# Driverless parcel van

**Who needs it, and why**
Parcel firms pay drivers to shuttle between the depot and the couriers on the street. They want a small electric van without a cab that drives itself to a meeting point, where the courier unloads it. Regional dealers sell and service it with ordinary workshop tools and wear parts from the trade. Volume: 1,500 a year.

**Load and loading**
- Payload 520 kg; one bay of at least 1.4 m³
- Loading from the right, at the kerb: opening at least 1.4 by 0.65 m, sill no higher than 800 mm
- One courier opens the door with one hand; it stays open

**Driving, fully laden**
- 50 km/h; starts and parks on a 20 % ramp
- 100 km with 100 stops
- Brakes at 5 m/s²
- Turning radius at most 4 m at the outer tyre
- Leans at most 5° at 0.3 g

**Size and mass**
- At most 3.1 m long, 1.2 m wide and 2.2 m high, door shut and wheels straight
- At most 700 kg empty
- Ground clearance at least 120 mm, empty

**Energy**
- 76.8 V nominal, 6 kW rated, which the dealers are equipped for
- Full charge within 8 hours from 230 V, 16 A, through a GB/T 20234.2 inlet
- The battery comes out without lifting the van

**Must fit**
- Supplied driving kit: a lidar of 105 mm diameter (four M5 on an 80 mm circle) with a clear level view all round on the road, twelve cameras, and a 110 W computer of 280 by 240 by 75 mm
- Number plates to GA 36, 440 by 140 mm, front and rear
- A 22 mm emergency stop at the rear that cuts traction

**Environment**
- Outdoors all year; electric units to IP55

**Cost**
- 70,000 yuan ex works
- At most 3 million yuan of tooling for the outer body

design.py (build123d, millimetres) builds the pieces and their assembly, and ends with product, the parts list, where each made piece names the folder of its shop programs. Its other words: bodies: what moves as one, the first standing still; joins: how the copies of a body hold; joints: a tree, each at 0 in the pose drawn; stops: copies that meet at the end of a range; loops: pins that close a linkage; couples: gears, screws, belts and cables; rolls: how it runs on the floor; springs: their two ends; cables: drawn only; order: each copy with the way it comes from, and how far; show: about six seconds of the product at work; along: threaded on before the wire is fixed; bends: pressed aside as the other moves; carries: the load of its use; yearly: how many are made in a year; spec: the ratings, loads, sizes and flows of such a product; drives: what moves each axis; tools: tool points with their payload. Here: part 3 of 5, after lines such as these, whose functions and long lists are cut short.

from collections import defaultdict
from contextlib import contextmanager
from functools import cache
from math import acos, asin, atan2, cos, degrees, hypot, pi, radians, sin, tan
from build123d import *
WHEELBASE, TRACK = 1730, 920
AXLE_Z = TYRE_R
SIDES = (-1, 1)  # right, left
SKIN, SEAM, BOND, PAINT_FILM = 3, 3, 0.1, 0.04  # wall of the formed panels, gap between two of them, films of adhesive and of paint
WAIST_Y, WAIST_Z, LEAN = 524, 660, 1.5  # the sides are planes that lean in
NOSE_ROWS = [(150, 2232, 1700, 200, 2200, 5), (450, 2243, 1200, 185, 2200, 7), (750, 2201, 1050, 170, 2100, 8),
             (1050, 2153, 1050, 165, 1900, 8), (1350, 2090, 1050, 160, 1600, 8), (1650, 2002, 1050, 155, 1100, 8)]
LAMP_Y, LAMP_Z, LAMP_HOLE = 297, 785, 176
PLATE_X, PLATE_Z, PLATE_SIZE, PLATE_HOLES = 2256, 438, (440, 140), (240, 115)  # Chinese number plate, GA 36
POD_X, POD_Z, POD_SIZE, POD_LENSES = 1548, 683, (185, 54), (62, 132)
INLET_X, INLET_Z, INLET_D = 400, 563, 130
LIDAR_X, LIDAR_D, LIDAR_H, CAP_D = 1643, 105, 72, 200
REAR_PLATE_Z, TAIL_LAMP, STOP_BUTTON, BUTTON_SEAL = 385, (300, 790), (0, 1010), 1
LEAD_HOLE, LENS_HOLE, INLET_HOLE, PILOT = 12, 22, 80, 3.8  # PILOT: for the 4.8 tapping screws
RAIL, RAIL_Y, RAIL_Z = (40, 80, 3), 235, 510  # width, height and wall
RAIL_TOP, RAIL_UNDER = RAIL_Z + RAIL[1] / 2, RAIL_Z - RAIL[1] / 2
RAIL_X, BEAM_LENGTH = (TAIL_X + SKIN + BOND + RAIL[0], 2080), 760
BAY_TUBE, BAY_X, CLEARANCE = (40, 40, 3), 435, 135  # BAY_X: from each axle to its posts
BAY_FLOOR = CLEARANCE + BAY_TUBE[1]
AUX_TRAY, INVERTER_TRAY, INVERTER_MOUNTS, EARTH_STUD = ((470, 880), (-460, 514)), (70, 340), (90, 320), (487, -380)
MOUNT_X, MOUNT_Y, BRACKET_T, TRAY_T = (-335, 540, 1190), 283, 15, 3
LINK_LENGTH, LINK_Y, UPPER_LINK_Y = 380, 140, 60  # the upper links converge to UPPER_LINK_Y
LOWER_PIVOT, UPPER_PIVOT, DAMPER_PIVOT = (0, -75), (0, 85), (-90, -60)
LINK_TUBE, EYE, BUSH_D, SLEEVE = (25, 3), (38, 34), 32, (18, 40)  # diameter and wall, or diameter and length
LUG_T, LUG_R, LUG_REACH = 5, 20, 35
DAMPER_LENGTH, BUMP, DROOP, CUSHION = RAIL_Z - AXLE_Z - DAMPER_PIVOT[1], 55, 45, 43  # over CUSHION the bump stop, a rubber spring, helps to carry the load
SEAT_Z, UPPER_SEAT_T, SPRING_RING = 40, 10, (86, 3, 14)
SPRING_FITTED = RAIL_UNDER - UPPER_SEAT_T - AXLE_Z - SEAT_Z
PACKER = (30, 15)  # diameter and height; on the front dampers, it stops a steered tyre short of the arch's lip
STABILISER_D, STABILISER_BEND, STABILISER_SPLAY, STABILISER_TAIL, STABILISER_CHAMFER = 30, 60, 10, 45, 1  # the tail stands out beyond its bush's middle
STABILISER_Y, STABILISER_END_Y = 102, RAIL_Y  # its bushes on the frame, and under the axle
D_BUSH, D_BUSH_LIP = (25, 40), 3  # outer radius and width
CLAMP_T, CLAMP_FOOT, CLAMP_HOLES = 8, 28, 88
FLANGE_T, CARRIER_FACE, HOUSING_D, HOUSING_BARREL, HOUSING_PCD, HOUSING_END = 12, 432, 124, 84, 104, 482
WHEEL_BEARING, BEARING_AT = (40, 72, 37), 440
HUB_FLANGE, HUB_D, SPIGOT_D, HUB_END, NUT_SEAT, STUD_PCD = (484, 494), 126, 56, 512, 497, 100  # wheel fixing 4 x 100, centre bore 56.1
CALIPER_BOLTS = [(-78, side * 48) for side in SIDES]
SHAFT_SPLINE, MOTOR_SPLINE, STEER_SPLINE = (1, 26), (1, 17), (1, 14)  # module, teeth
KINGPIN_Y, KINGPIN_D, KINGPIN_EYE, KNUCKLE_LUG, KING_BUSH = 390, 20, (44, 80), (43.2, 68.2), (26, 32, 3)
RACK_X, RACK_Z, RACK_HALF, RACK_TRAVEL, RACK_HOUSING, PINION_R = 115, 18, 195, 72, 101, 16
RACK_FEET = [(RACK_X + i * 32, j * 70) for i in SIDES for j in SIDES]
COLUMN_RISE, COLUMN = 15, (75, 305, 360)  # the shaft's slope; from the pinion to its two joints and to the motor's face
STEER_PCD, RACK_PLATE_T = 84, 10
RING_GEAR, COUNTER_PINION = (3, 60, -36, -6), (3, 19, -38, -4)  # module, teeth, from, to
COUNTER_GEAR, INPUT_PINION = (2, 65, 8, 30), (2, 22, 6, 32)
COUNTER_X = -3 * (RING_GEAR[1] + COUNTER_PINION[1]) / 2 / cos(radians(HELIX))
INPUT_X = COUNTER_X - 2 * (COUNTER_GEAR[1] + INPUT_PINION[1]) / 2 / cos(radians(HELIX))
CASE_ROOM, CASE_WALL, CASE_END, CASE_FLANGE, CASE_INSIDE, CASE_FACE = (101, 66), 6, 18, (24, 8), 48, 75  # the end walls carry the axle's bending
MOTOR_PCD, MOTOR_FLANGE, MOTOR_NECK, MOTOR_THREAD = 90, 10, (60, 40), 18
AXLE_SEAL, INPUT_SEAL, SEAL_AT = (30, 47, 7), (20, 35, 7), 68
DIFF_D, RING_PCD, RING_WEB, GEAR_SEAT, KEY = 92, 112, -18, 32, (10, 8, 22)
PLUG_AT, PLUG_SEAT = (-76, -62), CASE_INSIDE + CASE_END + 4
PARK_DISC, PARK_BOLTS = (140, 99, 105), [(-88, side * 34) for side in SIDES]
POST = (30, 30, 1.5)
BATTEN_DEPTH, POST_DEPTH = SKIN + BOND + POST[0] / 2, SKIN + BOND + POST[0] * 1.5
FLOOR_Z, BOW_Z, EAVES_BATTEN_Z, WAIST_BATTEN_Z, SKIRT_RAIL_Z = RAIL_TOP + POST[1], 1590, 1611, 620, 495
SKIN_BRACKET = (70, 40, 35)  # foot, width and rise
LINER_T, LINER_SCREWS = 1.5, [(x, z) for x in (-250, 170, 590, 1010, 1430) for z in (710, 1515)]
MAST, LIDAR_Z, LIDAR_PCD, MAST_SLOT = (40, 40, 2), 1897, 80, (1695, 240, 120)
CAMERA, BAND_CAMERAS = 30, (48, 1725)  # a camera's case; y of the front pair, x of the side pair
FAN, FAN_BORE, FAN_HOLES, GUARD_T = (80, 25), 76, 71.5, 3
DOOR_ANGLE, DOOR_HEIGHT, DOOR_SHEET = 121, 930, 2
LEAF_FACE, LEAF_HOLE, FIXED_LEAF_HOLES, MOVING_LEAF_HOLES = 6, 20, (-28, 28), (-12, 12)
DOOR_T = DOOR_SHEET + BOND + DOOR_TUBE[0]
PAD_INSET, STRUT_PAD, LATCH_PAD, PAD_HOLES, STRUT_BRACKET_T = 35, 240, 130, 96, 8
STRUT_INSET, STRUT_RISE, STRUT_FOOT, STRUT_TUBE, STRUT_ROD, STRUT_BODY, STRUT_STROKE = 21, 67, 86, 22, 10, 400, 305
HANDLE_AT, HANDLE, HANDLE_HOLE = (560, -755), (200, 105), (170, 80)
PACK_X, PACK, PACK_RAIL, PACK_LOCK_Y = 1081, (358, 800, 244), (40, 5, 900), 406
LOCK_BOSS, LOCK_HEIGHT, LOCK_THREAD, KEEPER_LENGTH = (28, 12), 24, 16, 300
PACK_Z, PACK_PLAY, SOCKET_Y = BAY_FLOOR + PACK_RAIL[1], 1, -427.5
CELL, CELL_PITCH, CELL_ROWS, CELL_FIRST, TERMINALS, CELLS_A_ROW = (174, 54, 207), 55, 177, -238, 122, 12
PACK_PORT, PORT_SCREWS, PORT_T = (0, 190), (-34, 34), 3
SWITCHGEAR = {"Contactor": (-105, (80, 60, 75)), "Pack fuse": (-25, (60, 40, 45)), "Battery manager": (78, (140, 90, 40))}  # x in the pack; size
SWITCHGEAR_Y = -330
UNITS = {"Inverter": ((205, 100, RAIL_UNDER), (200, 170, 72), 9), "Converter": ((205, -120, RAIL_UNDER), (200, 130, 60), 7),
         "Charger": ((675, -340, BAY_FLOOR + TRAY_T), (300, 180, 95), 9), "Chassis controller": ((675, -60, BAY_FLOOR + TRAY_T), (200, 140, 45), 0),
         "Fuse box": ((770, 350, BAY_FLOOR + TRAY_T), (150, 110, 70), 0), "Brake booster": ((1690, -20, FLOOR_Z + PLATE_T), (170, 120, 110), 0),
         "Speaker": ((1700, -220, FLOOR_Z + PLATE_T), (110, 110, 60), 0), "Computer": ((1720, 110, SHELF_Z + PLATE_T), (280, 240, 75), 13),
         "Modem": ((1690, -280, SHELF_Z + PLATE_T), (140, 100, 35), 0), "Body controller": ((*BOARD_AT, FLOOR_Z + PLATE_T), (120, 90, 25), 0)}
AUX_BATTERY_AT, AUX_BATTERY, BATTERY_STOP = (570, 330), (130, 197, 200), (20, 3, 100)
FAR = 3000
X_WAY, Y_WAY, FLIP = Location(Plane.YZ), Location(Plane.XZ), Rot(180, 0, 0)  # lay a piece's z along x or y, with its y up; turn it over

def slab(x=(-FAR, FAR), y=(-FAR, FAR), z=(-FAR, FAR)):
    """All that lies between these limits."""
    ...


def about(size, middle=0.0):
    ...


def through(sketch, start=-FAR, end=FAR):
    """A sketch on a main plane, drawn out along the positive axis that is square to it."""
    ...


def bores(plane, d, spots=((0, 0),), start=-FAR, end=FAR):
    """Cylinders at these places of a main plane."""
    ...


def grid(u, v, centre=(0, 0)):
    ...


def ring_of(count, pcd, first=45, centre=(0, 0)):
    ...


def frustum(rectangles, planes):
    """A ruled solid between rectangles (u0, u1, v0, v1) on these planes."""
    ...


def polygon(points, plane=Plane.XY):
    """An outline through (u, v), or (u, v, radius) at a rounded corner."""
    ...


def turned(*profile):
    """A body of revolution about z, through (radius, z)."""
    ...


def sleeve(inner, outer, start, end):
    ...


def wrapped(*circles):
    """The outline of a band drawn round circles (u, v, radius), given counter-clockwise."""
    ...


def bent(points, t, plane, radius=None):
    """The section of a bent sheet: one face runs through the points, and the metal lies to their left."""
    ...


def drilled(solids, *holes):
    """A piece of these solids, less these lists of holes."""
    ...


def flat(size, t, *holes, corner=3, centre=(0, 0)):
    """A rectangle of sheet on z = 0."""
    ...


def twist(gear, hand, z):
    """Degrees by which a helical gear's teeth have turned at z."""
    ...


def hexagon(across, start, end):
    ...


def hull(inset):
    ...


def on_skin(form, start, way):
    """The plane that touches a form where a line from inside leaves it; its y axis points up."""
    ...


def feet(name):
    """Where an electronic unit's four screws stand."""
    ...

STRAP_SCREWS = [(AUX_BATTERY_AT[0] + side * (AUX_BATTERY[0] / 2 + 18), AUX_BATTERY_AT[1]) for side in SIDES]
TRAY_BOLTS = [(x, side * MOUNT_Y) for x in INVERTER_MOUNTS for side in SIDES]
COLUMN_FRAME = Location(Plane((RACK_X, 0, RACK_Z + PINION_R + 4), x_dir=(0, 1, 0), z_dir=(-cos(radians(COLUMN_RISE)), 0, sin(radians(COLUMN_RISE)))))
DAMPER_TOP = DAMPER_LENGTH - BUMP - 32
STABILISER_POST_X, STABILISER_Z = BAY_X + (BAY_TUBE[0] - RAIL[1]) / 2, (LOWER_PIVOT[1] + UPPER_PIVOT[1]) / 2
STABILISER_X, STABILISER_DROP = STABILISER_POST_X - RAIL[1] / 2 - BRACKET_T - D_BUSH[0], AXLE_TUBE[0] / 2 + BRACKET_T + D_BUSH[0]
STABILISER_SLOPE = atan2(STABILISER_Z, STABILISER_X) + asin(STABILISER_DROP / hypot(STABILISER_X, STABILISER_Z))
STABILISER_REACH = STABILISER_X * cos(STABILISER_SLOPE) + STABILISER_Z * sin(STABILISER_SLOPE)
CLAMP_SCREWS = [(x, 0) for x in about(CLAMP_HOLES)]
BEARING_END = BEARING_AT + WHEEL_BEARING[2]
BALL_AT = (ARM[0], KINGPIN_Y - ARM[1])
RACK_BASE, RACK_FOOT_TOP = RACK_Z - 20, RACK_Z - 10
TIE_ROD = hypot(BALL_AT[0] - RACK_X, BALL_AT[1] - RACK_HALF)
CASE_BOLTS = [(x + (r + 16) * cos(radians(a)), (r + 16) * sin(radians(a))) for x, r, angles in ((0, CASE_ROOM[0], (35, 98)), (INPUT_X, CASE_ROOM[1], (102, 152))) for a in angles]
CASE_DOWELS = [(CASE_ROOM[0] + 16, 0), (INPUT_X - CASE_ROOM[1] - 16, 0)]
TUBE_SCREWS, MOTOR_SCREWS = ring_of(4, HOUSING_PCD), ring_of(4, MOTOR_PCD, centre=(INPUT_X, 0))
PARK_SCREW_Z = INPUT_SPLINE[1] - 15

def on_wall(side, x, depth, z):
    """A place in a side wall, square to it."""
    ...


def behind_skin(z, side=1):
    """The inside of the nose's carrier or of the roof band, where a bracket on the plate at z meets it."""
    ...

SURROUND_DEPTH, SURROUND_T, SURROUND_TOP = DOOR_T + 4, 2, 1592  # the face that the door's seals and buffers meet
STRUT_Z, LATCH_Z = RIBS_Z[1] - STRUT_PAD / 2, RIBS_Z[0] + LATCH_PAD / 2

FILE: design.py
def make_strut_bracket():
    """About the middle of its pad's face; the ball stud goes into the upright leg."""
    leg = PAD_INSET - STRUT_INSET + 11 + STRUT_BRACKET_T
    section = bent([(-16, 0), (leg, 0), (leg, STRUT_RISE - DOOR_T + 16)], STRUT_BRACKET_T, Plane.XY, 12)
    taper = polygon([(-1, -62), (24, -62), (70, -8), (70, 8), (24, 62), (-1, 62)], Plane.YZ)
    return drilled(through(section)[0] & through(taper)[0], bores(Plane.XZ, 5.5, [(0, z) for z in about(PAD_HOLES)]), bores(Plane.YZ, 8, [(STRUT_RISE - DOOR_T, 0)]))


def hinge_leaf(knuckles, holes):
    plate = drilled([slab((-40, 40), (6.5, 28), (LEAF_FACE - 2.5, LEAF_FACE)), *(slab(span, (0, 7), (LEAF_FACE - 2.5, LEAF_FACE - 0.6)) for span in knuckles)], bores(Plane.XY, 5.3, [(x, LEAF_HOLE) for x in holes]))
    return [plate, *(b for span in knuckles for b in bores(Plane.YZ, 11, start=span[0], end=span[1]))]


def make_fixed_leaf():
    return drilled(hinge_leaf([(-40, -20), (20, 40)], FIXED_LEAF_HOLES) + bores(Plane.YZ, 6, start=-30, end=30))


def make_moving_leaf():
    return drilled(hinge_leaf([(-19.8, 19.8)], MOVING_LEAF_HOLES), bores(Plane.YZ, 6.1))


DOOR_PIVOT = on_wall(-1, 0, -LEAF_FACE, EAVES_BATTEN_Z) * Pos(0, 0, -POST[1] / 2 - LEAF_FACE)
DOOR_SHUT = DOOR_PIVOT * Pos(0, LEAF_FACE, 0)
DOOR = DOOR_PIVOT * Rot(-DOOR_ANGLE, 0, 0) * Pos(0, LEAF_FACE, 0)
STRUT_TOP, STRUT_BOTTOM = (DOOR * Pos(0, STRUT_RISE, STRUT_Z)).position, (DOOR_SHUT * Pos(0, POST_DEPTH, LATCH_Z + STRUT_FOOT)).position
STRUT_OPEN = (STRUT_TOP - STRUT_BOTTOM).length


def strut_socket(x, way):
    """Along x, with the ball stud toward -z."""
    with BuildPart() as socket:
        add(Pos(x, 0) * turned((0, -3), (8, -3), (8, 7, 2), (0, 7)))
        add(bores(Plane.YZ, 10, [(0, 1)], *sorted((x + way * 6, x + way * 21))))
        with Locations((x, 0)):
            Sphere(5.05, mode=Mode.SUBTRACT)
    return socket.part


def make_strut_tube():
    return drilled([strut_socket(0, 1), *bores(Plane.YZ, STRUT_TUBE, start=20, end=STRUT_BODY)], bores(Plane.YZ, 18, start=26, end=STRUT_BODY - 25), bores(Plane.YZ, STRUT_ROD + 0.1, start=30))


def make_strut_rod():
    return drilled([strut_socket(STRUT_OPEN, -1), *bores(Plane.YZ, STRUT_ROD, start=STRUT_BODY - 30, end=STRUT_OPEN - 20), *bores(Plane.YZ, 17.9, start=STRUT_BODY - 40, end=STRUT_BODY - 25)])


def make_ball_stud():
    with BuildPart() as stud:
        Sphere(5)
        add([*bores(Plane.XY, 5.4, start=-8, end=0), *hexagon(13, -11, -7), *bores(Plane.XY, 8, start=-19, end=-11)])
    return stud.part


CLAW_AT, CLAW_TURN, STRIKER_Y = (30, 21), 72, POST_DEPTH - DOOR_T


def make_latch_case():
    """About the middle of its pad's face; the striker enters the slot from +y."""
    case = [slab((-14, 18), (0, 46), (-34, 40)), slab((-14, 18), (0, 3), (-60, 60))]
    claw_room = bores(Plane.YZ, 54, [CLAW_AT], 4.9, 10.1)[0] - bores(Plane.YZ, 8, [CLAW_AT])[0]
    return drilled(case, [slab((-6, FAR), (STRIKER_Y - 7, FAR), about(16)), claw_room], bores(Plane.XZ, 5.5, [(0, z) for z in about(PAD_HOLES)]))


def make_latch_claw():
    y, z = CLAW_AT
    finger = Plane.YZ * wrapped((y, z, 9), (y + 19, z - 6, 4))
    return drilled(through(finger, 5, 10), bores(Plane.YZ, 8.1, [CLAW_AT]))


def make_striker():
    return drilled([turned((0, -9), (4, -9), (4, 0), (5, 0), (5, 27), (4, 28), (0, 28)), *hexagon(13, 0, 4)])


def make_door_handle():
    with BuildPart() as handle:
        add([flat(HANDLE, 4, corner=14), Pos(0, 0, -20) * flat((HANDLE_HOLE[0] - 1, HANDLE_HOLE[1] - 1), 20, corner=8)])
        add(Pos(0, -14, -16) * flat((HANDLE_HOLE[0] - 16, 40), 30, corner=8), mode=Mode.SUBTRACT)  # room for the fingers
    return handle.part


def buffer(d):
    height = SURROUND_DEPTH - DOOR_T
    return turned((0, 0), (d / 2, 0), (d / 2 - 1, height), (d / 4, height), (d / 4 - 1, 1.5), (0, 1.5))


# ================================================================ Lamps and sensors

LAMP_SKINS = [on_skin(hull(0), (WHEELBASE, side * LAMP_Y, LAMP_Z), (1, 0, 0)) for side in SIDES]
LAMP_SLANT, RING_FLOOR, RING_WALL, LAMP_PCD = degrees(acos(LAMP_SKINS[0].z_dir.X)), -64, 2.5, 100


def ring_cone(inset):
    r = LAMP_HOLE / 2 - 0.3 - inset
    return turned((0, RING_FLOOR + inset), (r - (30 - RING_FLOOR - inset) * tan(radians(1)), RING_FLOOR + inset, 5 - inset), (r + 10 * tan(radians(1)), 40), (0, 40))


RING_MOUTH = Plane((0, 0, -1), x_dir=(0, 1, 0), z_dir=(sin(radians(LAMP_SLANT)), 0, cos(radians(LAMP_SLANT))))


def ring_holes():
    return bores(Plane.XY, 5.5, ring_of(3, LAMP_PCD, 0), end=0) + bores(Plane.XY, 24, end=0)


def make_lamp_ring():
    """A cup along z whose mouth follows the front panel."""
    with BuildPart() as ring:
        add(ring_cone(0))
        add([ring_cone(RING_WALL), *ring_holes()], mode=Mode.SUBTRACT)
        split(bisect_by=RING_MOUTH, keep=Keep.BOTTOM)
    return ring.part


def make_headlamp():
    back = RING_FLOOR + RING_WALL
    body = turned((0, back), (62, back), (72, back + 12), (72, back + 28), (66, back + 28), (48, back + 16), (34, back + 16), (34, back + 27), (29, back + 27), (27, back + 24), (16, back + 31), (0, back + 33))
    return drilled(body, bores(Plane.XY, 5, ring_of(3, LAMP_PCD, 0), end=back + 11))


def make_headlamp_lens():
    rim = RING_FLOOR + RING_WALL + 28
    return turned((71, rim), (71, rim + 4), (55, rim + 10), (30, rim + 14), (0, rim + 15), (0, rim + 13), (30, rim + 12), (54, rim + 8), (68, rim + 2), (68, rim))


def make_side_lamp():
    length, height = POD_SIZE
    with BuildPart() as pod:
        extrude(polygon([(0, -height / 2), (length, -height / 2, height / 2 - 1), (length, height / 2, height / 2 - 1), (0, height / 2)]), 8, dir=(0, 0, 1))
        chamfer(faces().sort_by(Axis.Z)[-1].edges(), 2)
    return pod.part


def make_amber_lens():
    return turned((0, 8), (15, 8), (14, 12), (8, 15), (0, 16))


def make_clear_lens():
    with BuildPart() as lens:
        with BuildSketch(Plane.XY.offset(8)):
            SlotOverall(66, 32)
        extrude(amount=4)
        chamfer(faces().sort_by(Axis.Z)[-1].edges(), 2)
    return lens.part


def make_camera_pod():
    """A hooded fisheye camera that looks out and down; its back lies on z = 0."""
    with BuildPart() as pod:
        add(frustum([(-42, 42, 4, 22), (-32, 32, 9, 20)], [Plane.XY, Plane.XY.offset(26)]))
        add(turned((0, 0), (25, 0), (19, 14), (9, 21), (0, 23)) & slab(y=(-FAR, 10)))
    return pod.part


def make_camera():
    """Stands on z = 0 and looks along x."""
    body = [slab((-12, 12), about(CAMERA), (0, CAMERA)), *bores(Plane.YZ, 18, [(0, CAMERA / 2)], 12, 24)]
    return drilled(body, bores(Plane.XY, 5, end=9), bores(Plane.YZ, 13, [(0, CAMERA / 2)], 22))


def make_lidar():
    r = LIDAR_D / 2
    body = turned((0, 0), (r, 0), (r, 14), (r - 1.5, 15), (r - 1.5, LIDAR_H - 4), (r, LIDAR_H - 3), (r, LIDAR_H + 3), (0, LIDAR_H + 3))
    return drilled(body, bores(Plane.XY, 5, ring_of(4, LIDAR_PCD), end=10), bores(Plane.XY, 4, ring_of(3, 60), start=LIDAR_H - 6))


CAP_WALL = 3
CAP_UNDER = [(0, 0), (54, 0), (CAP_D / 2 - CAP_WALL, -5), (CAP_D / 2 - CAP_WALL + 0.1, -7)]


def make_lidar_cap():
    body = turned(*CAP_UNDER, (CAP_D / 2, -7), (CAP_D / 2 - 0.2, CAP_WALL - 5, 2), (54, CAP_WALL), (0, CAP_WALL))
    return drilled(body, bores(Plane.XY, 4.5, ring_of(3, 60)))


def make_antenna():
    return drilled(turned((0, 0), (45, 0), (45, 10), (30, 26), (0, 30)), bores(Plane.XY, 5, end=9))


def make_charge_inlet():
    r = INLET_D / 2
    body = turned((0, -29), (INLET_HOLE / 2 - 2, -29), (INLET_HOLE / 2 - 2, 0), (r, 0), (r, 5), (r - 3, 8), (r - 7, 8), (r - 7, 6), (r - 9, 6), (r - 10, 12), (0, 14))
    return drilled([body, slab(about(36), (r - 14, r + 1), (2, 13))])


def make_number_plate():
    return flat(PLATE_SIZE, 1.5, bores(Plane.XY, 5.5, grid(*PLATE_HOLES)), corner=10)


def make_tail_lamp():
    return turned((0, 0), (68, 0), (68, 5), (60, 9), (45, 9), (42, 6), (0, 6))


def make_stop_button_body():
    return drilled(turned((0, -47), (10, -47), (10, -14), (11, -14), (11, 0), (14.75, 0), (14.75, 11), (0, 11)), [turned((0, -5), (8.1, -5), (8.1, 5), (6.1, 5), (6.1, 11), (0, 11))])


def make_stop_button_seal():
    return sleeve(22, 29.5, -BUTTON_SEAL, 0)


def make_stop_button_nut():
    return sleeve(22, 29, -SKIN - 6, -SKIN)


def make_stop_button_head():
    return turned((0, 0), (8, 0), (8, 5), (6, 5), (6, 20), (20, 24), (20, 34), (14, 38), (0, 39))


# ================================================================ Traction pack and electronics

PACK_T, END_T, GASKET = 2, 5, (10, 3, 2)  # the gasket's width, thickness, and thickness under the lid
PACK_LID_SCREWS = [(y, PACK[2] - 12) for y in (-340, 0, 340)]
PACK_PLATES, DIVIDER_Y = about(PACK[1] - END_T), CELL_FIRST - CELL[1] / 2 - 0.5 - END_T / 2
TERMINAL_Z, TERMINAL_THREAD, LID_Z = PACK_T + CELL[2] + 3, 11, PACK[2] + GASKET[2]
CELL_POSTS, CELL_PAD = [(x, 0) for x in about(TERMINALS)], (30, 610)


def switchgear_screws(name):
    x, size = SWITCHGEAR[name]
    return [(x + side * (size[0] / 2 - 10), SWITCHGEAR_Y) for side in SIDES]


def make_pack_tray():
    w, length, h = PACK
    section = bent([(-w / 2, h), (-w / 2, 0), (w / 2, 0), (w / 2, h)], PACK_T, Plane.XZ)
    return drilled(through(section, *about(length)), bores(Plane.YZ, PILOT, PACK_LID_SCREWS), bores(Plane.XY, 5.5, [s for name in SWITCHGEAR for s in switchgear_screws(name)]))


def pack_wall(height, *holes):
    w = PACK[0] / 2 - PACK_T
    return drilled(through(polygon([(-w, PACK_T, 3), (w, PACK_T, 3), (w, height), (-w, height)]), *about(END_T)), *holes)


def make_pack_plate():
    return pack_wall(PACK[2], bores(Plane.XY, 40, [PACK_PORT]), bores(Plane.XY, 5, [(x, PACK_PORT[1]) for x in PORT_SCREWS]))


def make_pack_divider():
    return pack_wall(CELL[2] - 2)


def make_pack_lid():
    w, h = PACK[0] / 2 + LINER_T, LID_Z + LINER_T
    section = bent([(w, h - 28), (w, h), (-w, h), (-w, h - 28)], LINER_T, Plane.XZ)
    return drilled(through(section, *about(PACK[1])), bores(Plane.YZ, 5.5, PACK_LID_SCREWS))


def make_pack_gasket():
    """Stuck into the lid, over the rim of the tray and its end plates."""
    width, t, _ = GASKET
    opening = slab(about(PACK[0] - 2 * width), about(PACK[1] - 2 * width))
    return drilled(slab(about(PACK[0]), about(PACK[1]), (LID_Z - t, LID_Z)), [opening, make_pack_lid()])


PACK_HANDLE = (10, 160, 50, 20)  # rod, width, reach, bend radius


def make_pack_handle():
    d, width, reach, radius = PACK_HANDLE
    with BuildPart() as handle:
        with BuildLine() as path:
            FilletPolyline((-width / 2, 0), (-width / 2, reach), (width / 2, reach), (width / 2, 0), radius=radius)
        with BuildSketch(Plane((-width / 2, 0, 0), z_dir=(0, 1, 0))):
            Circle(d / 2)
        sweep(path=path.line)
    return handle.part


def make_cell():
    top = TERMINAL_Z - PACK_T
    return drilled([flat(CELL[:2], CELL[2]), *bores(Plane.XY, 18, CELL_POSTS, CELL[2], top)], bores(Plane.XY, 6, CELL_POSTS, top - TERMINAL_THREAD))


def make_cell_pad():
    """Foam under the lid, squeezed onto a row of cells."""
    return flat(CELL_PAD, LID_Z - PACK_T - CELL[2])


def make_busbar():
    return flat((CELL_PITCH + 24, 24), 3, bores(Plane.XY, 6.6, [(x, 0) for x in about(CELL_PITCH)]), corner=5)


def switchgear(name):
    x, size = SWITCHGEAR[name]
    posts = bores(Plane.XY, 12, [(side * size[0] / 4, 0) for side in SIDES], size[2], size[2] + 10)
    return drilled([flat(size[:2], size[2], corner=6), *posts], bores(Plane.XY, 5, [(u - x, 0) for u, _ in switchgear_screws(name)], end=10))


def port_flange():
    return flat((90, 50), PORT_T, bores(Plane.XY, 5.5, [(x, 0) for x in PORT_SCREWS]), corner=8)


def make_pack_plug():
    return drilled([port_flange(), *bores(Plane.XY, 39, start=-END_T, end=0), *bores(Plane.XY, 36, start=PORT_T, end=22)])


def make_pack_socket():
    return drilled([port_flange(), *bores(Plane.XY, 39, start=-16, end=0), *bores(Plane.XY, 46, start=PORT_T, end=22)], bores(Plane.XY, 36.4, start=5))


def make_pack_vent():
    return drilled([port_flange(), *bores(Plane.XY, 39, start=-END_T, end=0), turned((0, PORT_T), (18, PORT_T), (18, 9), (23, 9), (23, 14, 3), (0, 14))])


def make_lock_body():
    return drilled([*bores(Plane.XY, 12, start=-LOCK_THREAD, end=0), *hexagon(17, 0, 24)], [turned((0, -20), (4.05, -20), (4.05, 2), (5.6, 2), (5.6, 20), (4.05, 20), (4.05, 30), (0, 30))])


def make_lock_pin():
    tip = -LOCK_BOSS[1] - PACK_RAIL[1] - 12
    return turned((0, tip), (4, tip), (4, 2), (5.5, 2), (5.5, 7), (4, 7), (4, 26), (8, 26), (13, 40), (13, 46), (0, 48))


def make_hatch_lock():
    return drilled(turned((0, -18), (9.5, -18), (9.5, 0), (11.5, 0), (11.5, 2.5), (0, 2.5)), bores(Plane.XY, 13.1))


CAM_DEPTH = 26


def make_hatch_plug():
    body = turned((0, -CAM_DEPTH), (8, -CAM_DEPTH), (8, -18.1), (6.5, -18.1), (6.5, 2.6), (8, 2.6), (8, 3.6), (0, 3.6))
    return drilled([body, slab(about(8), about(8), (-CAM_DEPTH - 1.8, -CAM_DEPTH))], [slab(about(2), about(8), (-6, 5))], bores(Plane.XY, 4, end=9 - CAM_DEPTH))


def make_hatch_cam():
    return drilled(through(wrapped((0, 0, 9), (0, -28, 8)), -CAM_DEPTH - 2, -CAM_DEPTH), [slab(about(8.1), about(8.1))])


def make_hatch_nut():
    return drilled(hexagon(22, -SKIN - 3, -SKIN), bores(Plane.XY, 19))


def sockets(name):
    """How far a unit's two rows of sockets reach along x and y: at its ends between the rails, else at its sides."""
    (_, _, z), (length, width, _), _ = UNITS[name]
    return (length + 24, width - 70) if z == RAIL_UNDER else (length / 2, width + 24)


def unit(name):
    """A sealed unit on two mounting flanges, with fins on top and two rows of keyed sockets."""
    (x, y, _), (length, width, height), fins = UNITS[name]
    case = height - 14 * bool(fins)
    with BuildPart() as box:
        add([flat((length, width), case, corner=8), flat((length + 36, width - 8), 4, corner=6)])
        add([slab(about(length - 20), about(4, (k / (fins - 1) - 0.5) * (width - 24)), (case, height)) for k in range(fins)] + [slab(*map(about, sockets(name)), (8, min(case - 4, 34)))])
        if name == "Brake booster":
            add(bores(Plane.XY, 70, [(-35, 0)], height, height + 70) + bores(Plane.XY, 40, [(-35, 0)], height + 70, height + 82) + bores(Plane.YZ, 76, [(0, 66)], length / 2, length / 2 + 90))  # reservoir, cap and motor
        if name == "Speaker":
            add(turned((0, height - 30), (14, height - 30), (46, height), (0, height)), mode=Mode.SUBTRACT)
        add(bores(Plane.XY, 5.5, [(u - x, v - y) for u, v in feet(name)]), mode=Mode.SUBTRACT)
    return box.part


def make_aux_battery():
    w, length, h = AUX_BATTERY
    return drilled([flat((w, length), h, corner=6), *bores(Plane.XY, 17, [(w / 2 - 22, y) for y in about(length - 44)], h, h + 18)])


def make_battery_strap():
    w, h = AUX_BATTERY[0] / 2 + 1.5, AUX_BATTERY[2]
    half = [(w + 28, 0), (w, 0), (w, h)]
    section = bent([(-x, z) for x, z in half] + half[::-1], 2, Plane.XZ)
    return drilled(through(section, -20, 20), bores(Plane.XY, 5.5, [(x - AUX_BATTERY_AT[0], 0) for x, _ in STRAP_SCREWS]))


def make_fan():
    with BuildPart() as fan:
        add(flat((FAN[0], FAN[0]), FAN[1], bores(Plane.XY, FAN_BORE), bores(Plane.XY, 4.3, grid(FAN_HOLES, FAN_HOLES)), corner=4))
        add(bores(Plane.XY, 35, start=0, end=22) + [Rot(0, 0, 45 + 90 * k) * slab((0, 39), about(4), (0, 3)) for k in range(4)])
        add([Rot(0, 0, 360 * k / 7) * Pos(0, 0, 13) * Rot(35, 0, 0) * slab((15, 35), about(20), about(1.2)) for k in range(7)])
    return fan.part


def make_fan_guard():
    spokes = [slab(about(3)), slab(y=about(3))]
    slots = [sleeve(d - 16, d, -1, GUARD_T + 1) - spokes for d in (FAN_BORE, FAN_BORE - 21, FAN_BORE - 42)]
    return flat((FAN[0], FAN[0]), GUARD_T, slots, bores(Plane.XY, 8), bores(Plane.XY, 4.3, grid(FAN_HOLES, FAN_HOLES)), corner=4)


def make_body_controller():
    """A sealed case on two mounting flanges, with its plugs in two rows on top."""
    (x, y, _), (length, width, height), _ = UNITS["Body controller"]
    plugs = [slab(about(length - 6), about(16, side * 35), (height - 9, height)) for side in SIDES]
    return drilled([flat((length, width), height - 8, corner=6), flat((length + 36, width - 8), 4, corner=6), *plugs], bores(Plane.XY, 5.5, [(u - x, v - y) for u, v in feet("Body controller")]))


# ================================================================ Fitting: each call lists a copy, what holds it, and its step of the order

PLACES, BODIES, STEPS = defaultdict(list), defaultdict(list), [[]]
JOINS, JOINTS, LOOPS, STOPS, COUPLES, SPRINGS, BENDS = [], [], [], [], [], [], []
X, Y, Z = Vector(1, 0, 0), Vector(0, 1, 0), Vector(0, 0, 1)
HALF_TURN, CENTRE = Rot(0, 0, 180), [(0, 0)]


def listed(vector):
    return [round(v, 4) + 0.0 for v in vector]


def along(place, x=0.0, y=0.0, z=0.0):
    """A move, given in a place's own frame."""
    return (place * Pos(x, y, z)).position - place.position


def copy(name, place, body="frame", **joins):
    PLACES[name].append(place)
    label = f"{name}-{len(PLACES[name])}"
    BODIES[body].append(label)
    JOINS.extend([label, host, kind] for kind, hosts in joins.items() for host in ([hosts] if isinstance(hosts, str) else hosts))
    return label


def put(copies, *moves):
    """The moves lead from the place outward."""
    way = {"path": [listed(m) for m in moves]} if len(moves) > 1 else {"from": listed(moves[0].normalized()), "travel": round(moves[0].length)} if moves else {}
    STEPS[-1].append({"put": list(copies), **way})
    return copies


def fit(name, place, *moves, body="frame", **joins):
    return put([copy(name, place, body, **joins)], *moves)[0]


def screws(name, frame, spots=((0, 0),), z=0.0, head=1, body="frame", then=(), singly=False):
    """Screws or nuts on a frame's plane z, with their heads toward +z or -z."""
    places = [frame * Pos(u, v, z) * Rot(90 - 90 * head, 0, 0) for u, v in spots]
    length, copies = name.rpartition("x")[2], [copy(name, at, body) for at in places]
    for step in zip(copies) if singly else [copies]:
        put(step, along(places[0], z=5 + (float(length) if length[0].isdigit() else 18)), *then)


def bolts(name, frame, spots, top, under, body="frame", **more):
    """Screws from a frame's +z, and their lock nuts on the other side."""
    screws(name, frame, spots, top, body=body, **more)
    screws(f"Lock nut {name.split()[-1].partition('x')[0]}", frame, spots, under, -1, body)


@contextmanager
def aside(name, *moves):
    STEPS.append([])
    yield
    steps = STEPS.pop()
    STEPS[-1].append({"group": name, "steps": steps})
    put(["@" + name], *moves)


def axis_of(place):
    return {"at": listed(place.position), "axis": listed(along(place, z=1))}


def joint(body, kind, on, place, span=None, **more):
    """A body's joint, about or along a place's z; it has the body's name."""
    JOINTS.append({"name": body, "type": kind, "on": on, "moves": body, **axis_of(place), **({"range": span} if span else {}), **more})


def loop(a, b, place, **more):
    LOOPS.append({"between": [a, b], **axis_of(place), **more})


def stop(name, at, *between):
    STOPS.append({"joint": name, "at": at, "between": list(between)})


# ---------------------------------------------------------------- Chassis

AXLE_FRAMES = {"rear": Pos(0, 0, AXLE_Z), "front": Pos(WHEELBASE, 0, AXLE_Z) * HALF_TURN}
CORNERS = {("rear", -1): "rear right", ("rear", 1): "rear left", ("front", -1): "front left", ("front", 1): "front right"}
LUG_SPAN = about(SLEEVE[1] + LUG_T)
LINKS = {"lower": (LOWER_PIVOT[1], LINK_Y), "upper": (UPPER_PIVOT[1], UPPER_LINK_Y)}  # height, and y at the frame
COLUMN_PLACE = AXLE_FRAMES["front"] * COLUMN_FRAME
PACK_PLACE = Pos(PACK_X, 0, PACK_Z)
PACK_RAILS = [Pos(PACK_X + side * (PACK[0] / 2 + PACK_PLAY + PACK_RAIL[1]), 0, BAY_FLOOR) * Rot(0, 0, 90 + 90 * side) * Y_WAY for side in SIDES]
PACK_STOP, PACK_LOCK = (rail * Pos(-LOCK_BOSS[1], LOCK_HEIGHT, PACK_LOCK_Y) * Rot(0, -90, 0) for rail in PACK_RAILS)
STABILISER_PLACE = Pos(STABILISER_X, 0, STABILISER_Z) * Rot(0, 180 - degrees(STABILISER_SLOPE), 0)
FRAME_BUSHES = {side: Pos(STABILISER_X, side * STABILISER_Y, STABILISER_Z) * Rot(0, -90, 0) for side in SIDES}
AXLE_BUSHES = {side: STABILISER_PLACE * Pos(STABILISER_REACH, side * STABILISER_END_Y) * Rot(0, 0, side * STABILISER_SPLAY - 90) for side in SIDES}
UNDER_BUSH = Pos(0, 0, -D_BUSH[0] - BRACKET_T)


def hub_frame(axle, side):
    return AXLE_FRAMES[axle] * Rot(-90 * side, 0, 0)

def weld_chassis():
    beam = fit("Bumper beam", Pos(RAIL_X[0] - RAIL[0] / 2, 0, RAIL_Z) * Y_WAY)
    rails = {side: fit("Rail", Pos(sum(RAIL_X) / 2, side * RAIL_Y, RAIL_Z) * X_WAY, Z * 100, weld=beam) for side in SIDES}
    fit("Bumper beam", Pos(RAIL_X[1] + RAIL[0] / 2, 0, RAIL_Z) * Y_WAY, X * 60, weld=rails.values())
    posts = defaultdict(list)
    for (axle, frame), turn in zip(AXLE_FRAMES.items(), (1, -1)):
        level = RAIL_Z - AXLE_Z
        outer, _ = (fit("Cross member", frame * Pos(x, 0, level) * Y_WAY, Z * 100, weld=rails.values()) for x in (DAMPER_PIVOT[0] - LUG_REACH - RAIL[0] / 2, BAY_X))
        for side in SIDES:
            rail = rails[side * turn]
            posts[side * turn].append(fit("Bay post", frame * Pos(BAY_X, side * RAIL_Y, (RAIL_UNDER + BAY_FLOOR) / 2 - AXLE_Z), Z * -60, weld=rail))
            seat = frame * Pos(0, side * RAIL_Y, RAIL_UNDER - UPPER_SEAT_T - AXLE_Z)
            fit("Spring ring", seat * FLIP, Z * -60, weld=fit("Upper spring seat", seat, Z * -60, weld=rail))
            for dy in LUG_SPAN:
                fit("Frame lug", frame * Pos(DAMPER_PIVOT[0], side * LINK_Y + dy, level) * HALF_TURN * Y_WAY, Z * 100, weld=outer)
        beams = []
        for z, y in LINKS.values():
            beams.append(fit("Bay beam", frame * Pos(BAY_X, 0, z) * Y_WAY, along(frame, -60), weld=[ends[-1] for ends in posts.values()]))
            for side in SIDES:
                for dy in LUG_SPAN:
                    fit("Frame lug", frame * Pos(LINK_LENGTH, side * y + dy, z) * Y_WAY, along(frame, -60), weld=beams[-1])
        for side in SIDES:
            post = fit("Stabiliser post", frame * Pos(STABILISER_POST_X, side * STABILISER_Y, STABILISER_Z) * Rot(0, 0, 90), along(frame, -100), weld=beams)
            fit("Stabiliser pad", frame * FRAME_BUSHES[side] * UNDER_BUSH, along(frame, -60), weld=post)
    fit("Steering bracket", COLUMN_PLACE, Z * -60, weld=outer)
    floor = [fit("Bay rail", Pos(WHEELBASE / 2, side * RAIL_Y, BAY_FLOOR - BAY_TUBE[1] / 2) * X_WAY, Z * -60, weld=posts[side]) for side in SIDES]
    with aside("aux tray", Z * 5, Y * 1000):
        tray = fit("Aux tray", Pos(0, 0, BAY_FLOOR), weld=floor)
        for side in SIDES:
            fit("Battery stop", Pos(*AUX_BATTERY_AT, BAY_FLOOR + TRAY_T) * Rot(0, 0, 90 - 90 * side) * Pos(0, AUX_BATTERY[1] / 2 + 0.2) * X_WAY, Z * 30, weld=tray)
    slides = [fit("Pack rail", at, Y * 800, weld=floor) for at in PACK_RAILS]
    fit("Socket bracket", PACK_PLACE * Pos(0, SOCKET_Y), Y * -60, weld=slides)
    for side, face, slide in zip(SIDES, (PACK_STOP, PACK_LOCK), slides):
        fit("Lock boss", face * Pos(0, 0, -LOCK_BOSS[1]), Z * 60, weld=slide)
        fit("Pack keeper", Pos(PACK_X, side * RAIL_Y, RAIL_UNDER - BAY_TUBE[1] / 2) * X_WAY, Z * -60, weld=rails[side])
        for places, z in ((MOUNT_X, RAIL_TOP - BRACKET_T), (INVERTER_MOUNTS, RAIL_UNDER)):
            for x in places:
                fit("Body bracket", Pos(x, side * (RAIL_Y + RAIL[0] / 2), z) * Rot(0, 0, 90 - 90 * side), Y * side * 60, weld=rails[side])


def pivot_bolt(place, body):
    """Through two lugs and the sleeve between them, from a place's +z."""
    reach = SLEEVE[1] / 2 + LUG_T
    bolts("Hex bolt M12x70", place, CENTRE, reach, -reach, body)


def weld_seats(axle, side, tube):
    body = f"{axle} axle"
    saddle = AXLE_FRAMES[axle] * Pos(0, side * RAIL_Y, 0)
    seat = fit("Spring saddle", saddle, Z * 60, body=body, weld=tube)
    fit("Spring ring", saddle * Pos(0, 0, SEAT_Z), Z * 60, body=body, weld=seat)
    fit("Stabiliser pad", AXLE_FRAMES[axle] * AXLE_BUSHES[side] * UNDER_BUSH, Z * -60, body=body, weld=tube)
    BENDS.append([f"Bump stop-{list(CORNERS).index((axle, side)) + 1}", seat])


def weld_lugs(axle, side, tube):
    frame = AXLE_FRAMES[axle]
    for dy in LUG_SPAN:
        fit("Axle lug", frame * Pos(0, side * (LINK_Y + dy), 0) * Y_WAY, along(frame, y=side * 350), body=f"{axle} axle", weld=tube)


def outward(frame, x, y, z):
    """A pivot whose z points away from the middle plane."""
    return frame * Pos(x, y, z) * Rot(-90 if y > 0 else 90, 0, 0)


def hang_axle(axle):
    """Links, dampers and springs go on the axle at the bench. The first link's hinge is the axle's travel."""
    frame, body, travel = AXLE_FRAMES[axle], f"{axle} axle", f"{axle} travel"
    bump = BUMP - PACKER[1] if axle == "front" else BUMP
    span = [round(degrees(asin(z / LINK_LENGTH)), 2) for z in (-DROOP, bump)]
    for level, (z, y) in LINKS.items():
        for side in SIDES:
            first = level == "lower" and side < 0
            link = travel if first else f"{CORNERS[axle, side]} {level} link"
            ends = {body: frame * Pos(0, side * LINK_Y, z) * Rot(-90, 0, 0), "frame": frame * Pos(LINK_LENGTH, side * y, z) * Rot(-90, 0, 0)}
            skew = degrees(atan2(side * (y - LINK_Y), LINK_LENGTH))
            with aside(link, Z * (60 if z > 0 else -60)):
                tube = fit(f"{level.title()} link", frame * Pos(LINK_LENGTH / 2, side * (y + LINK_Y) / 2, z) * Rot(0, 0, skew) * X_WAY * Rot(0, 0, 90 - 90 * side), body=link)
                for (holder, at), way in zip(ends.items(), SIDES):
                    eye = fit("Link eye", at, along(frame, way * 40), body=link, weld=tube)
                    put([copy("Bush rubber", at, link, press=eye), copy("Bush sleeve", at, holder)], along(at, z=50))
            pivot_bolt(outward(frame, 0, side * LINK_Y, z), body)
            joint(link, "hinge", "frame", ends["frame"], span if first else None)
            joint(body, "hinge", link, ends[body]) if first else loop(link, body, ends[body])
    for side in SIDES:
        damper, rod = f"{CORNERS[axle, side]} damper", f"{CORNERS[axle, side]} damper rod"
        foot = frame * Pos(DAMPER_PIVOT[0], side * LINK_Y, DAMPER_PIVOT[1])
        head = foot * Pos(0, 0, DAMPER_LENGTH)
        parts = put([copy("Damper body", foot, damper), copy("Damper rod", foot, rod), copy("Damper sleeve", foot * Y_WAY, body), copy("Damper sleeve", head * Y_WAY)], Z * -400)
        collar = fit("Damper packer", foot * Pos(0, 0, DAMPER_TOP + BUMP), along(frame, -40), body=rod, clamp=parts[1]) if axle == "front" else parts[1]
        pivot_bolt(outward(frame, DAMPER_PIVOT[0], side * LINK_Y, DAMPER_PIVOT[1]), body)
        joint(damper, "hinge", body, foot * Y_WAY)
        joint(rod, "slide", damper, foot, [-bump, DROOP])
        loop(rod, "frame", head * Y_WAY)
        seat = frame * Pos(0, side * RAIL_Y, SEAT_Z)
        SPRINGS.append({"copy": fit("Coil spring", seat, Z * 60, body=body), "from": [body, listed(seat.position)], "to": ["frame", listed(seat.position + Z * SPRING_FITTED)]})
    for end, meets in zip(span, (parts[1], collar)):
        stop(travel, end, parts[0], meets)


def clamp_bush(place, body):
    fit("Stabiliser clamp", place, along(place, z=60), body=body)
    screws("Cap screw M10x40", place, CLAMP_SCREWS, CLAMP_FOOT - D_BUSH[0], body=body)


def fit_stabiliser(axle):
    """It goes in between the links at the bench. Its ends slide in their bushes as the axle rises."""
    frame, body, name = AXLE_FRAMES[axle], f"{axle} axle", f"{axle} stabiliser"
    place, ends = frame * STABILISER_PLACE, [frame * at for at in AXLE_BUSHES.values()]
    with aside(name, along(place, -450)):
        bar = fit("Stabiliser", place, body=name)
        STEPS[-1].append({"put": [copy("Stabiliser bush", frame * at) for at in FRAME_BUSHES.values()], "along": bar})
        BENDS.extend([fit("Slide bush", at, along(at, y=70), body=body), bar] for at in ends)
    for at in ends:
        clamp_bush(at, body)
    joint(name, "hinge", "frame", place * Y_WAY)
    loop(name, body, place * Pos(STABILISER_REACH, STABILISER_END_Y) * Y_WAY, type="slot", along=listed(along(place, 1)))


def bolt_to_frame(axle):
    frame = AXLE_FRAMES[axle]
    for side in SIDES:
        for z, y in LINKS.values():
            pivot_bolt(outward(frame, LINK_LENGTH, side * y, z), "frame")
        pivot_bolt(outward(frame, DAMPER_PIVOT[0], side * LINK_Y, RAIL_Z - AXLE_Z) * FLIP, "frame")
        clamp_bush(frame * FRAME_BUSHES[side], "frame")


def bearing(size, place, move, shaft, turning, fixed, housing=None):
    """Both rings of a bearing, pressed on a shaft or into a housing."""
    inner = copy(f"{size} inner ring", place, turning, **({"press": shaft} if shaft else {}))
    return put([inner, copy(f"{size} outer ring", place, fixed, **({"press": housing} if housing else {}))], move)


def fit_hub(axle, side, carrier):
    frame, wheel = hub_frame(axle, side), f"{CORNERS[axle, side]} wheel"
    out = along(frame, z=1)
    if axle == "rear":
        with aside(f"{wheel} shaft", out * 450):
            fit("Hub washer", frame, out * 100, body=wheel, press=fit("Half shaft", frame, body=wheel))
    with aside(f"{wheel} hub", out * 100):
        housing = fit("Bearing housing", frame, body=carrier)
        inner, _ = bearing("Wheel bearing", frame * Pos(0, 0, BEARING_AT), out * 60, None, wheel, carrier, housing)
        fit("Circlip", frame * Pos(0, 0, BEARING_END), out * 20, body=carrier, snap=housing)
        with aside(f"{wheel} flange", out * 60):
            hub = fit("Hub", frame, body=wheel, press=inner)
            put([copy("Wheel stud", frame * Pos(spot), wheel, press=hub) for spot in ring_of(4, STUD_PCD, 0)], out * -40)
        if axle == "front":
            with aside(f"{wheel} shaft", out * -100):
                fit("Hub washer", frame, out * 100, body=wheel, press=fit("Stub shaft", frame, body=wheel))
    screws("Cap screw M10x25", frame, ring_of(4, HOUSING_PCD), CARRIER_FACE - FLANGE_T, -1, carrier, singly=True)
    fit("Hub nut", frame * Pos(0, 0, NUT_SEAT), out * 30, body=wheel)
    fit("Hub cap", frame, out * 30, body=wheel, snap=hub)
    fit("Brake disc", frame, out * 80, body=wheel)
    fit("Caliper", frame, along(frame, -80), body=carrier)
    screws("Cap screw M10x25", frame, CALIPER_BOLTS, CARRIER_FACE - FLANGE_T, -1, carrier)
    joint(wheel, "hinge", carrier, frame * Pos(0, 0, TRACK / 2) * Rot(180 * (out.Y < 0), 0, 0))


def mesh_turn(gear, hand, side, mate, mate_hand):
    """How far a gear is turned so that its teeth lie in the gaps of a mate on the counter shaft, at side degrees from it."""
    z = (mate[2] + mate[3]) / 2
    return ((180 - mate[1] * (twist(mate, mate_hand, z) - side - 180)) / gear[1] + side - twist(gear, hand, z)) % (360 / gear[1])


def build_axle_half(side):
    # Liquid gasket seals the joint face, the tube's flange and its screws; it isn't drawn
    frame, body = hub_frame("rear", side), "rear axle"
    out, at_input = along(frame, z=1), frame * Pos(INPUT_X, 0)
    case = fit("Gear case", frame, body=body)
    fit("Axle seal", frame * Pos(0, 0, SEAL_AT), out * 20, body=body, press=case)
    fit("Input seal", at_input * Pos(0, 0, SEAL_AT), out * 20, body=body, press=case)
    fit("Breather plug" if side > 0 else "Case plug", frame * Pos(*PLUG_AT, PLUG_SEAT), out * 20, body=body)
    with aside(f"{CORNERS['rear', side]} tube", out * 40):
        tube = fit("Axle tube", frame, body=body)
        fit("Inner flange", frame, out * -30, body=body, weld=tube)
        weld_lugs("rear", side, tube)
        fit("Outer flange", frame, out * 30, body=body, weld=tube)
        weld_seats("rear", side, tube)
    screws("Cap screw M10x40", frame, TUBE_SCREWS, CASE_INSIDE, -1, body)
    return case


RING_TURN, INPUT_TURN = mesh_turn(RING_GEAR, 1, 180, COUNTER_PINION, -1), mesh_turn(INPUT_PINION, 1, 0, COUNTER_GEAR, -1)


def build_rear_axle():
    frame, body = hub_frame("rear", 1), "rear axle"
    places = {"differential": frame * Rot(0, 0, RING_TURN), "counter shaft": frame * Pos(COUNTER_X, 0), "input shaft": frame * Pos(INPUT_X, 0) * Rot(0, 0, INPUT_TURN)}

    def both_bearings(size, name, shaft):
        for side in SIDES:
            bearing(size, places[name] * Rot(90 - 90 * side, 0, 0) * Pos(0, 0, CASE_INSIDE), Y * side * 70, shaft, name, body)
        joint(name, "hinge", body, places[name])

    case = build_axle_half(1)
    with aside("gear train", Y * -130):
        at = places["differential"]
        carrier, *gears = put([copy("Differential", at, "differential"), *(copy("Side gear", hub_frame("rear", side), f"{CORNERS['rear', side]} wheel") for side in SIDES)])
        ring = fit("Ring gear", at, Y * -80, body="differential")
        screws("Cap screw M8x20", at, ring_of(6, RING_PCD, 0), RING_WEB, -1, "differential")
        both_bearings("Differential bearing", "differential", carrier)
        with aside("counter shaft", X * -60):
            counter = fit("Counter shaft", places["counter shaft"], body="counter shaft")
            fit("Key", places["counter shaft"], X * 20, body="counter shaft")
            gear = fit("Counter gear", places["counter shaft"], Y * 70, body="counter shaft", press=counter)
            both_bearings("Counter bearing", "counter shaft", counter)
        with aside("input shaft", X * -60):
            pinion = fit("Input shaft", places["input shaft"], body="input shaft")
            both_bearings("Input bearing", "input shaft", pinion)
    put([copy("Case dowel", frame * Pos(*spot, -8), body, press=case) for spot in CASE_DOWELS], Y * -20)
    with aside("right half", Y * -130):
        build_axle_half(-1)
    for side in SIDES:
        screws("Cap screw M8x16", hub_frame("rear", side), CASE_BOLTS, CASE_FLANGE[1], body=body)
    put([copy("Motor stator", frame * Pos(INPUT_X, 0), body), copy("Motor rotor", places["input shaft"], "input shaft")], Y * 40)
    for x, y in MOTOR_SCREWS:
        screws("Hex bolt M10x25", frame, [(x, y)], CASE_FACE + MOTOR_FLANGE, body=body, then=[along(frame, y=4 * y)])
    park = hub_frame("rear", -1) * Pos(INPUT_X, 0)
    fit("Park bracket", park, Y * -40, body=body)
    screws("Cap screw M10x25", park, ring_of(4, MOTOR_PCD), CASE_FACE + FLANGE_T, body=body)
    disc = park * Rot(0, 0, -INPUT_TURN)
    fit("Park disc", disc, Y * -40, body="input shaft")
    screws("Set screw M6x8", disc * Pos(0, 0, PARK_SCREW_Z + 1) * X_WAY, z=MOTOR_SPLINE[1] / 2 + 1 + 8, body="input shaft")
    fit("Park caliper", park, X * -60, body=body)
    screws("Cap screw M10x25", park, PARK_BOLTS, CASE_FACE, -1, body)
    for side, side_gear in zip(SIDES, gears):
        fit_hub("rear", side, body)
        COUPLES.append({"follows": f"{CORNERS['rear', side]} wheel", "drive": "differential", "ratio": 1, "between": [side_gear, carrier], "unit": True})
    COUPLES.append({"follows": "counter shaft", "drive": "differential", "ratio": -RING_GEAR[1] / COUNTER_PINION[1], "between": [counter, ring]})
    COUPLES.append({"follows": "input shaft", "drive": "counter shaft", "ratio": -COUNTER_GEAR[1] / INPUT_PINION[1], "between": [pinion, gear]})


STEER_RANGE = round(degrees(RACK_TRAVEL / PINION_R), 1)


def build_front_axle():
    frame, body = AXLE_FRAMES["front"], "front axle"
    beam = fit("Front beam", frame * Y_WAY, body=body)
    for side in SIDES:
        weld_lugs("front", side, beam)
        fit("Kingpin eye", frame * Pos(0, side * KINGPIN_Y), along(frame, y=side * 40), body=body, weld=beam)
        weld_seats("front", side, beam)
    fit("Rack plate", frame * Pos(0, 0, RACK_BASE - RACK_PLATE_T), along(frame, 60), body=body, weld=beam)
    for side in SIDES:
        knuckle, pin = f"{CORNERS['front', side]} knuckle", frame * Pos(0, side * KINGPIN_Y)
        with aside(knuckle, along(frame, y=side * 70)):
            casting = fit("Knuckle", hub_frame("front", side), body=knuckle)
            for end in SIDES:
                fit("King bush", pin * Rot(90 - 90 * end, 0, 0) * Pos(0, 0, KNUCKLE_LUG[0]), Z * end * -30, along(frame, -60), body=knuckle, press=casting)
        fit("Kingpin", pin, Z * 150, body=body)
        screws("Set screw M8x16", pin * X_WAY, z=KINGPIN_D / 2 - 2 + 16, body=body)
        joint(knuckle, "hinge", body, pin)
        fit_hub("front", side, knuckle)
    rack_place = frame * Pos(RACK_X, 0, RACK_Z) * Rot(-90, 0, 0)
    with aside("steering gear", Z * 40, along(frame, 100)):
        housing, rack, pinion = parts = [copy("Rack housing", frame, body), copy("Rack", rack_place, "rack"), copy("Pinion", COLUMN_PLACE, "pinion")]
        rods = {}
        for side in SIDES:
            name, way = f"{CORNERS['front', side]} tie rod", Vector(BALL_AT[0] - RACK_X, side * (BALL_AT[1] - RACK_HALF), 0)
            rods[side, name] = at = frame * Location(Plane((RACK_X, side * RACK_HALF, RACK_Z), x_dir=Z.cross(way), z_dir=way))
            parts.append(copy("Tie rod", at, name))
        put(parts)
        for (side, name), at in rods.items():
            knuckle, end = f"{CORNERS['front', side]} knuckle", at * Pos(0, 0, TIE_ROD)
            fit("Jam nut", end * Pos(0, 0, -56), along(at, z=30), body=name)
            put([copy("Rod end", end, name), copy("Rod end ball", end, knuckle)], along(at, z=30))
            joint(name, "hinge", "rack", Pos(at.position))  # balls at both ends, which move in one plane
            loop(name, knuckle, Pos(end.position))
    screws("Cap screw M10x20", frame, RACK_FEET, RACK_FOOT_TOP, body=body)
    for side in SIDES:
        screws("Hex bolt M12x35", frame, [(BALL_AT[0], side * BALL_AT[1])], RACK_Z + 8, body=f"{CORNERS['front', side]} knuckle")
    lower, upper = (COLUMN_PLACE * Pos(0, 0, z) for z in COLUMN[:2])
    put([copy("Yoke", lower * HALF_TURN, "pinion"), copy("Cross", lower, "lower cross"), copy("Slip tube", lower * Rot(0, 0, 90) * FLIP, "slip tube"),
         copy("Slip shaft", upper * Rot(0, 0, 90), "slip shaft"), copy("Cross", upper, "upper cross"), copy("Yoke", upper * FLIP, "steering")], along(lower, z=30))
    screws("Set screw M6x6", lower * HALF_TURN * Pos(0, 0, -27) * Rot(-90, 0, 0), z=14, body="pinion")
    joint("steering", "hinge", "frame", upper, [-STEER_RANGE, STEER_RANGE])
    joint("upper cross", "hinge", "steering", upper * X_WAY)
    joint("slip shaft", "hinge", "upper cross", upper * Y_WAY)
    joint("slip tube", "slide", "slip shaft", lower, [-25, 15])
    joint("lower cross", "hinge", "slip tube", lower * Y_WAY)
    joint("pinion", "hinge", body, lower)
    for x in about(32):
        loop("lower cross", "pinion", lower * Pos(x, 0) * X_WAY)
    joint("rack", "slide", body, rack_place, [-RACK_TRAVEL, RACK_TRAVEL])
    COUPLES.append({"follows": "rack", "drive": "pinion", "ratio": radians(PINION_R), "between": [rack, pinion], "unit": True})
    for end in SIDES:
        stop("rack", end * RACK_TRAVEL, rack, housing)


def fit_units(z):
    """The electronic units that stand at this height: bolted through the chassis' trays, screwed to the sheets in the nose."""
    for name, (place, _, _) in UNITS.items():
        if place[2] == z:
            fit(name, Pos(place), Z * 50)
            if z < FLOOR_Z:
                bolts("Cap screw M5x16", Pos(), feet(name), z + 4, z - TRAY_T, then=[Z * 80], singly=True)
            else:
                screws("Tapping screw 4.8x13", Pos(), feet(name), z + 4, then=[Z * 80], singly=True)


def build_chassis():
    # Screws that have no lock nut are set with thread-locking compound, which isn't drawn
    weld_chassis()
    screws("Cap screw M12x30", PACK_STOP)
    with aside("inverter tray", Z * -150):
        fit("Inverter tray", Pos(0, 0, RAIL_UNDER - TRAY_T))
        fit_units(RAIL_UNDER)
    screws("Cap screw M10x16", Pos(), TRAY_BOLTS, RAIL_UNDER - TRAY_T, -1)
    for axle, build in (("rear", build_rear_axle), ("front", build_front_axle)):
        put([copy("Bump stop", AXLE_FRAMES[axle] * Pos(0, side * RAIL_Y, RAIL_UNDER - UPPER_SEAT_T - AXLE_Z)) for side in SIDES], Z * -30)
        with aside(f"{axle} axle", Z * -450):
            build()
            hang_axle(axle)
            fit_stabiliser(axle)
        bolt_to_frame(axle)
    put([copy("Steering motor", COLUMN_PLACE), copy("Steering output", COLUMN_PLACE, "steering")], along(COLUMN_PLACE, z=58), Z * -250)
    screws("Cap screw M8x20", COLUMN_PLACE, ring_of(4, STEER_PCD), COLUMN[2] - 6, -1)
    screws("Set screw M6x6", COLUMN_PLACE * Pos(0, 0, COLUMN[1]) * FLIP * Pos(0, 0, -27) * Rot(-90, 0, 0), z=14, body="steering")
    tray = BAY_FLOOR + TRAY_T
    fit_units(tray)
    bolts("Cap screw M5x12", Pos(), [EARTH_STUD], tray, BAY_FLOOR)
    fit("Aux battery", Pos(*AUX_BATTERY_AT, tray), Z * 45, Y * 350)
    fit("Battery strap", Pos(*AUX_BATTERY_AT, tray), Z * 45, Y * 350)
    bolts("Cap screw M5x14", Pos(), STRAP_SCREWS, tray + 2, BAY_FLOOR)
    socket = PACK_PLACE * Pos(PACK_PORT[0], SOCKET_Y, PACK_PORT[1]) * Rot(-90, 0, 0)
    fit("Pack socket", socket, Y * 40)
    bolts("Cap screw M5x14", socket, [(x, 0) for x in PORT_SCREWS], PORT_T, -3)


# ---------------------------------------------------------------- Body

def in_wall(side, x, depth, z):
    """As on_wall, for a member whose own middle lies at the height z."""
    return on_wall(side, x, depth, z + depth * sin(radians(LEAN)))


def facing_out(side, x, depth, z):
    """A place in a side wall whose z points out of the van, and whose y points up."""
    return on_wall(side, x, depth, z) * Rot(0, 0, 90 + 90 * side) * Y_WAY


def bracket_foot(z, side):
    """Where a bracket stands on its plate, so that the edges of its face lie on the hollow panel."""
    touch, (_, width, rise) = behind_skin(z, side), SKIN_BRACKET
    normal, hollow = touch.z_dir, width ** 2 / 8 / NOSE_ROWS[-1][2] + BOND / 2
    return Pos(touch.origin - Z * rise / 2) * Rot(0, 0, degrees(atan2(normal.Y, normal.X))) * Pos(rise / 2 * tan(asin(normal.Z)) - hollow, 0)


WALL = defaultdict(list)  # the members of the body frame that panels are bonded to
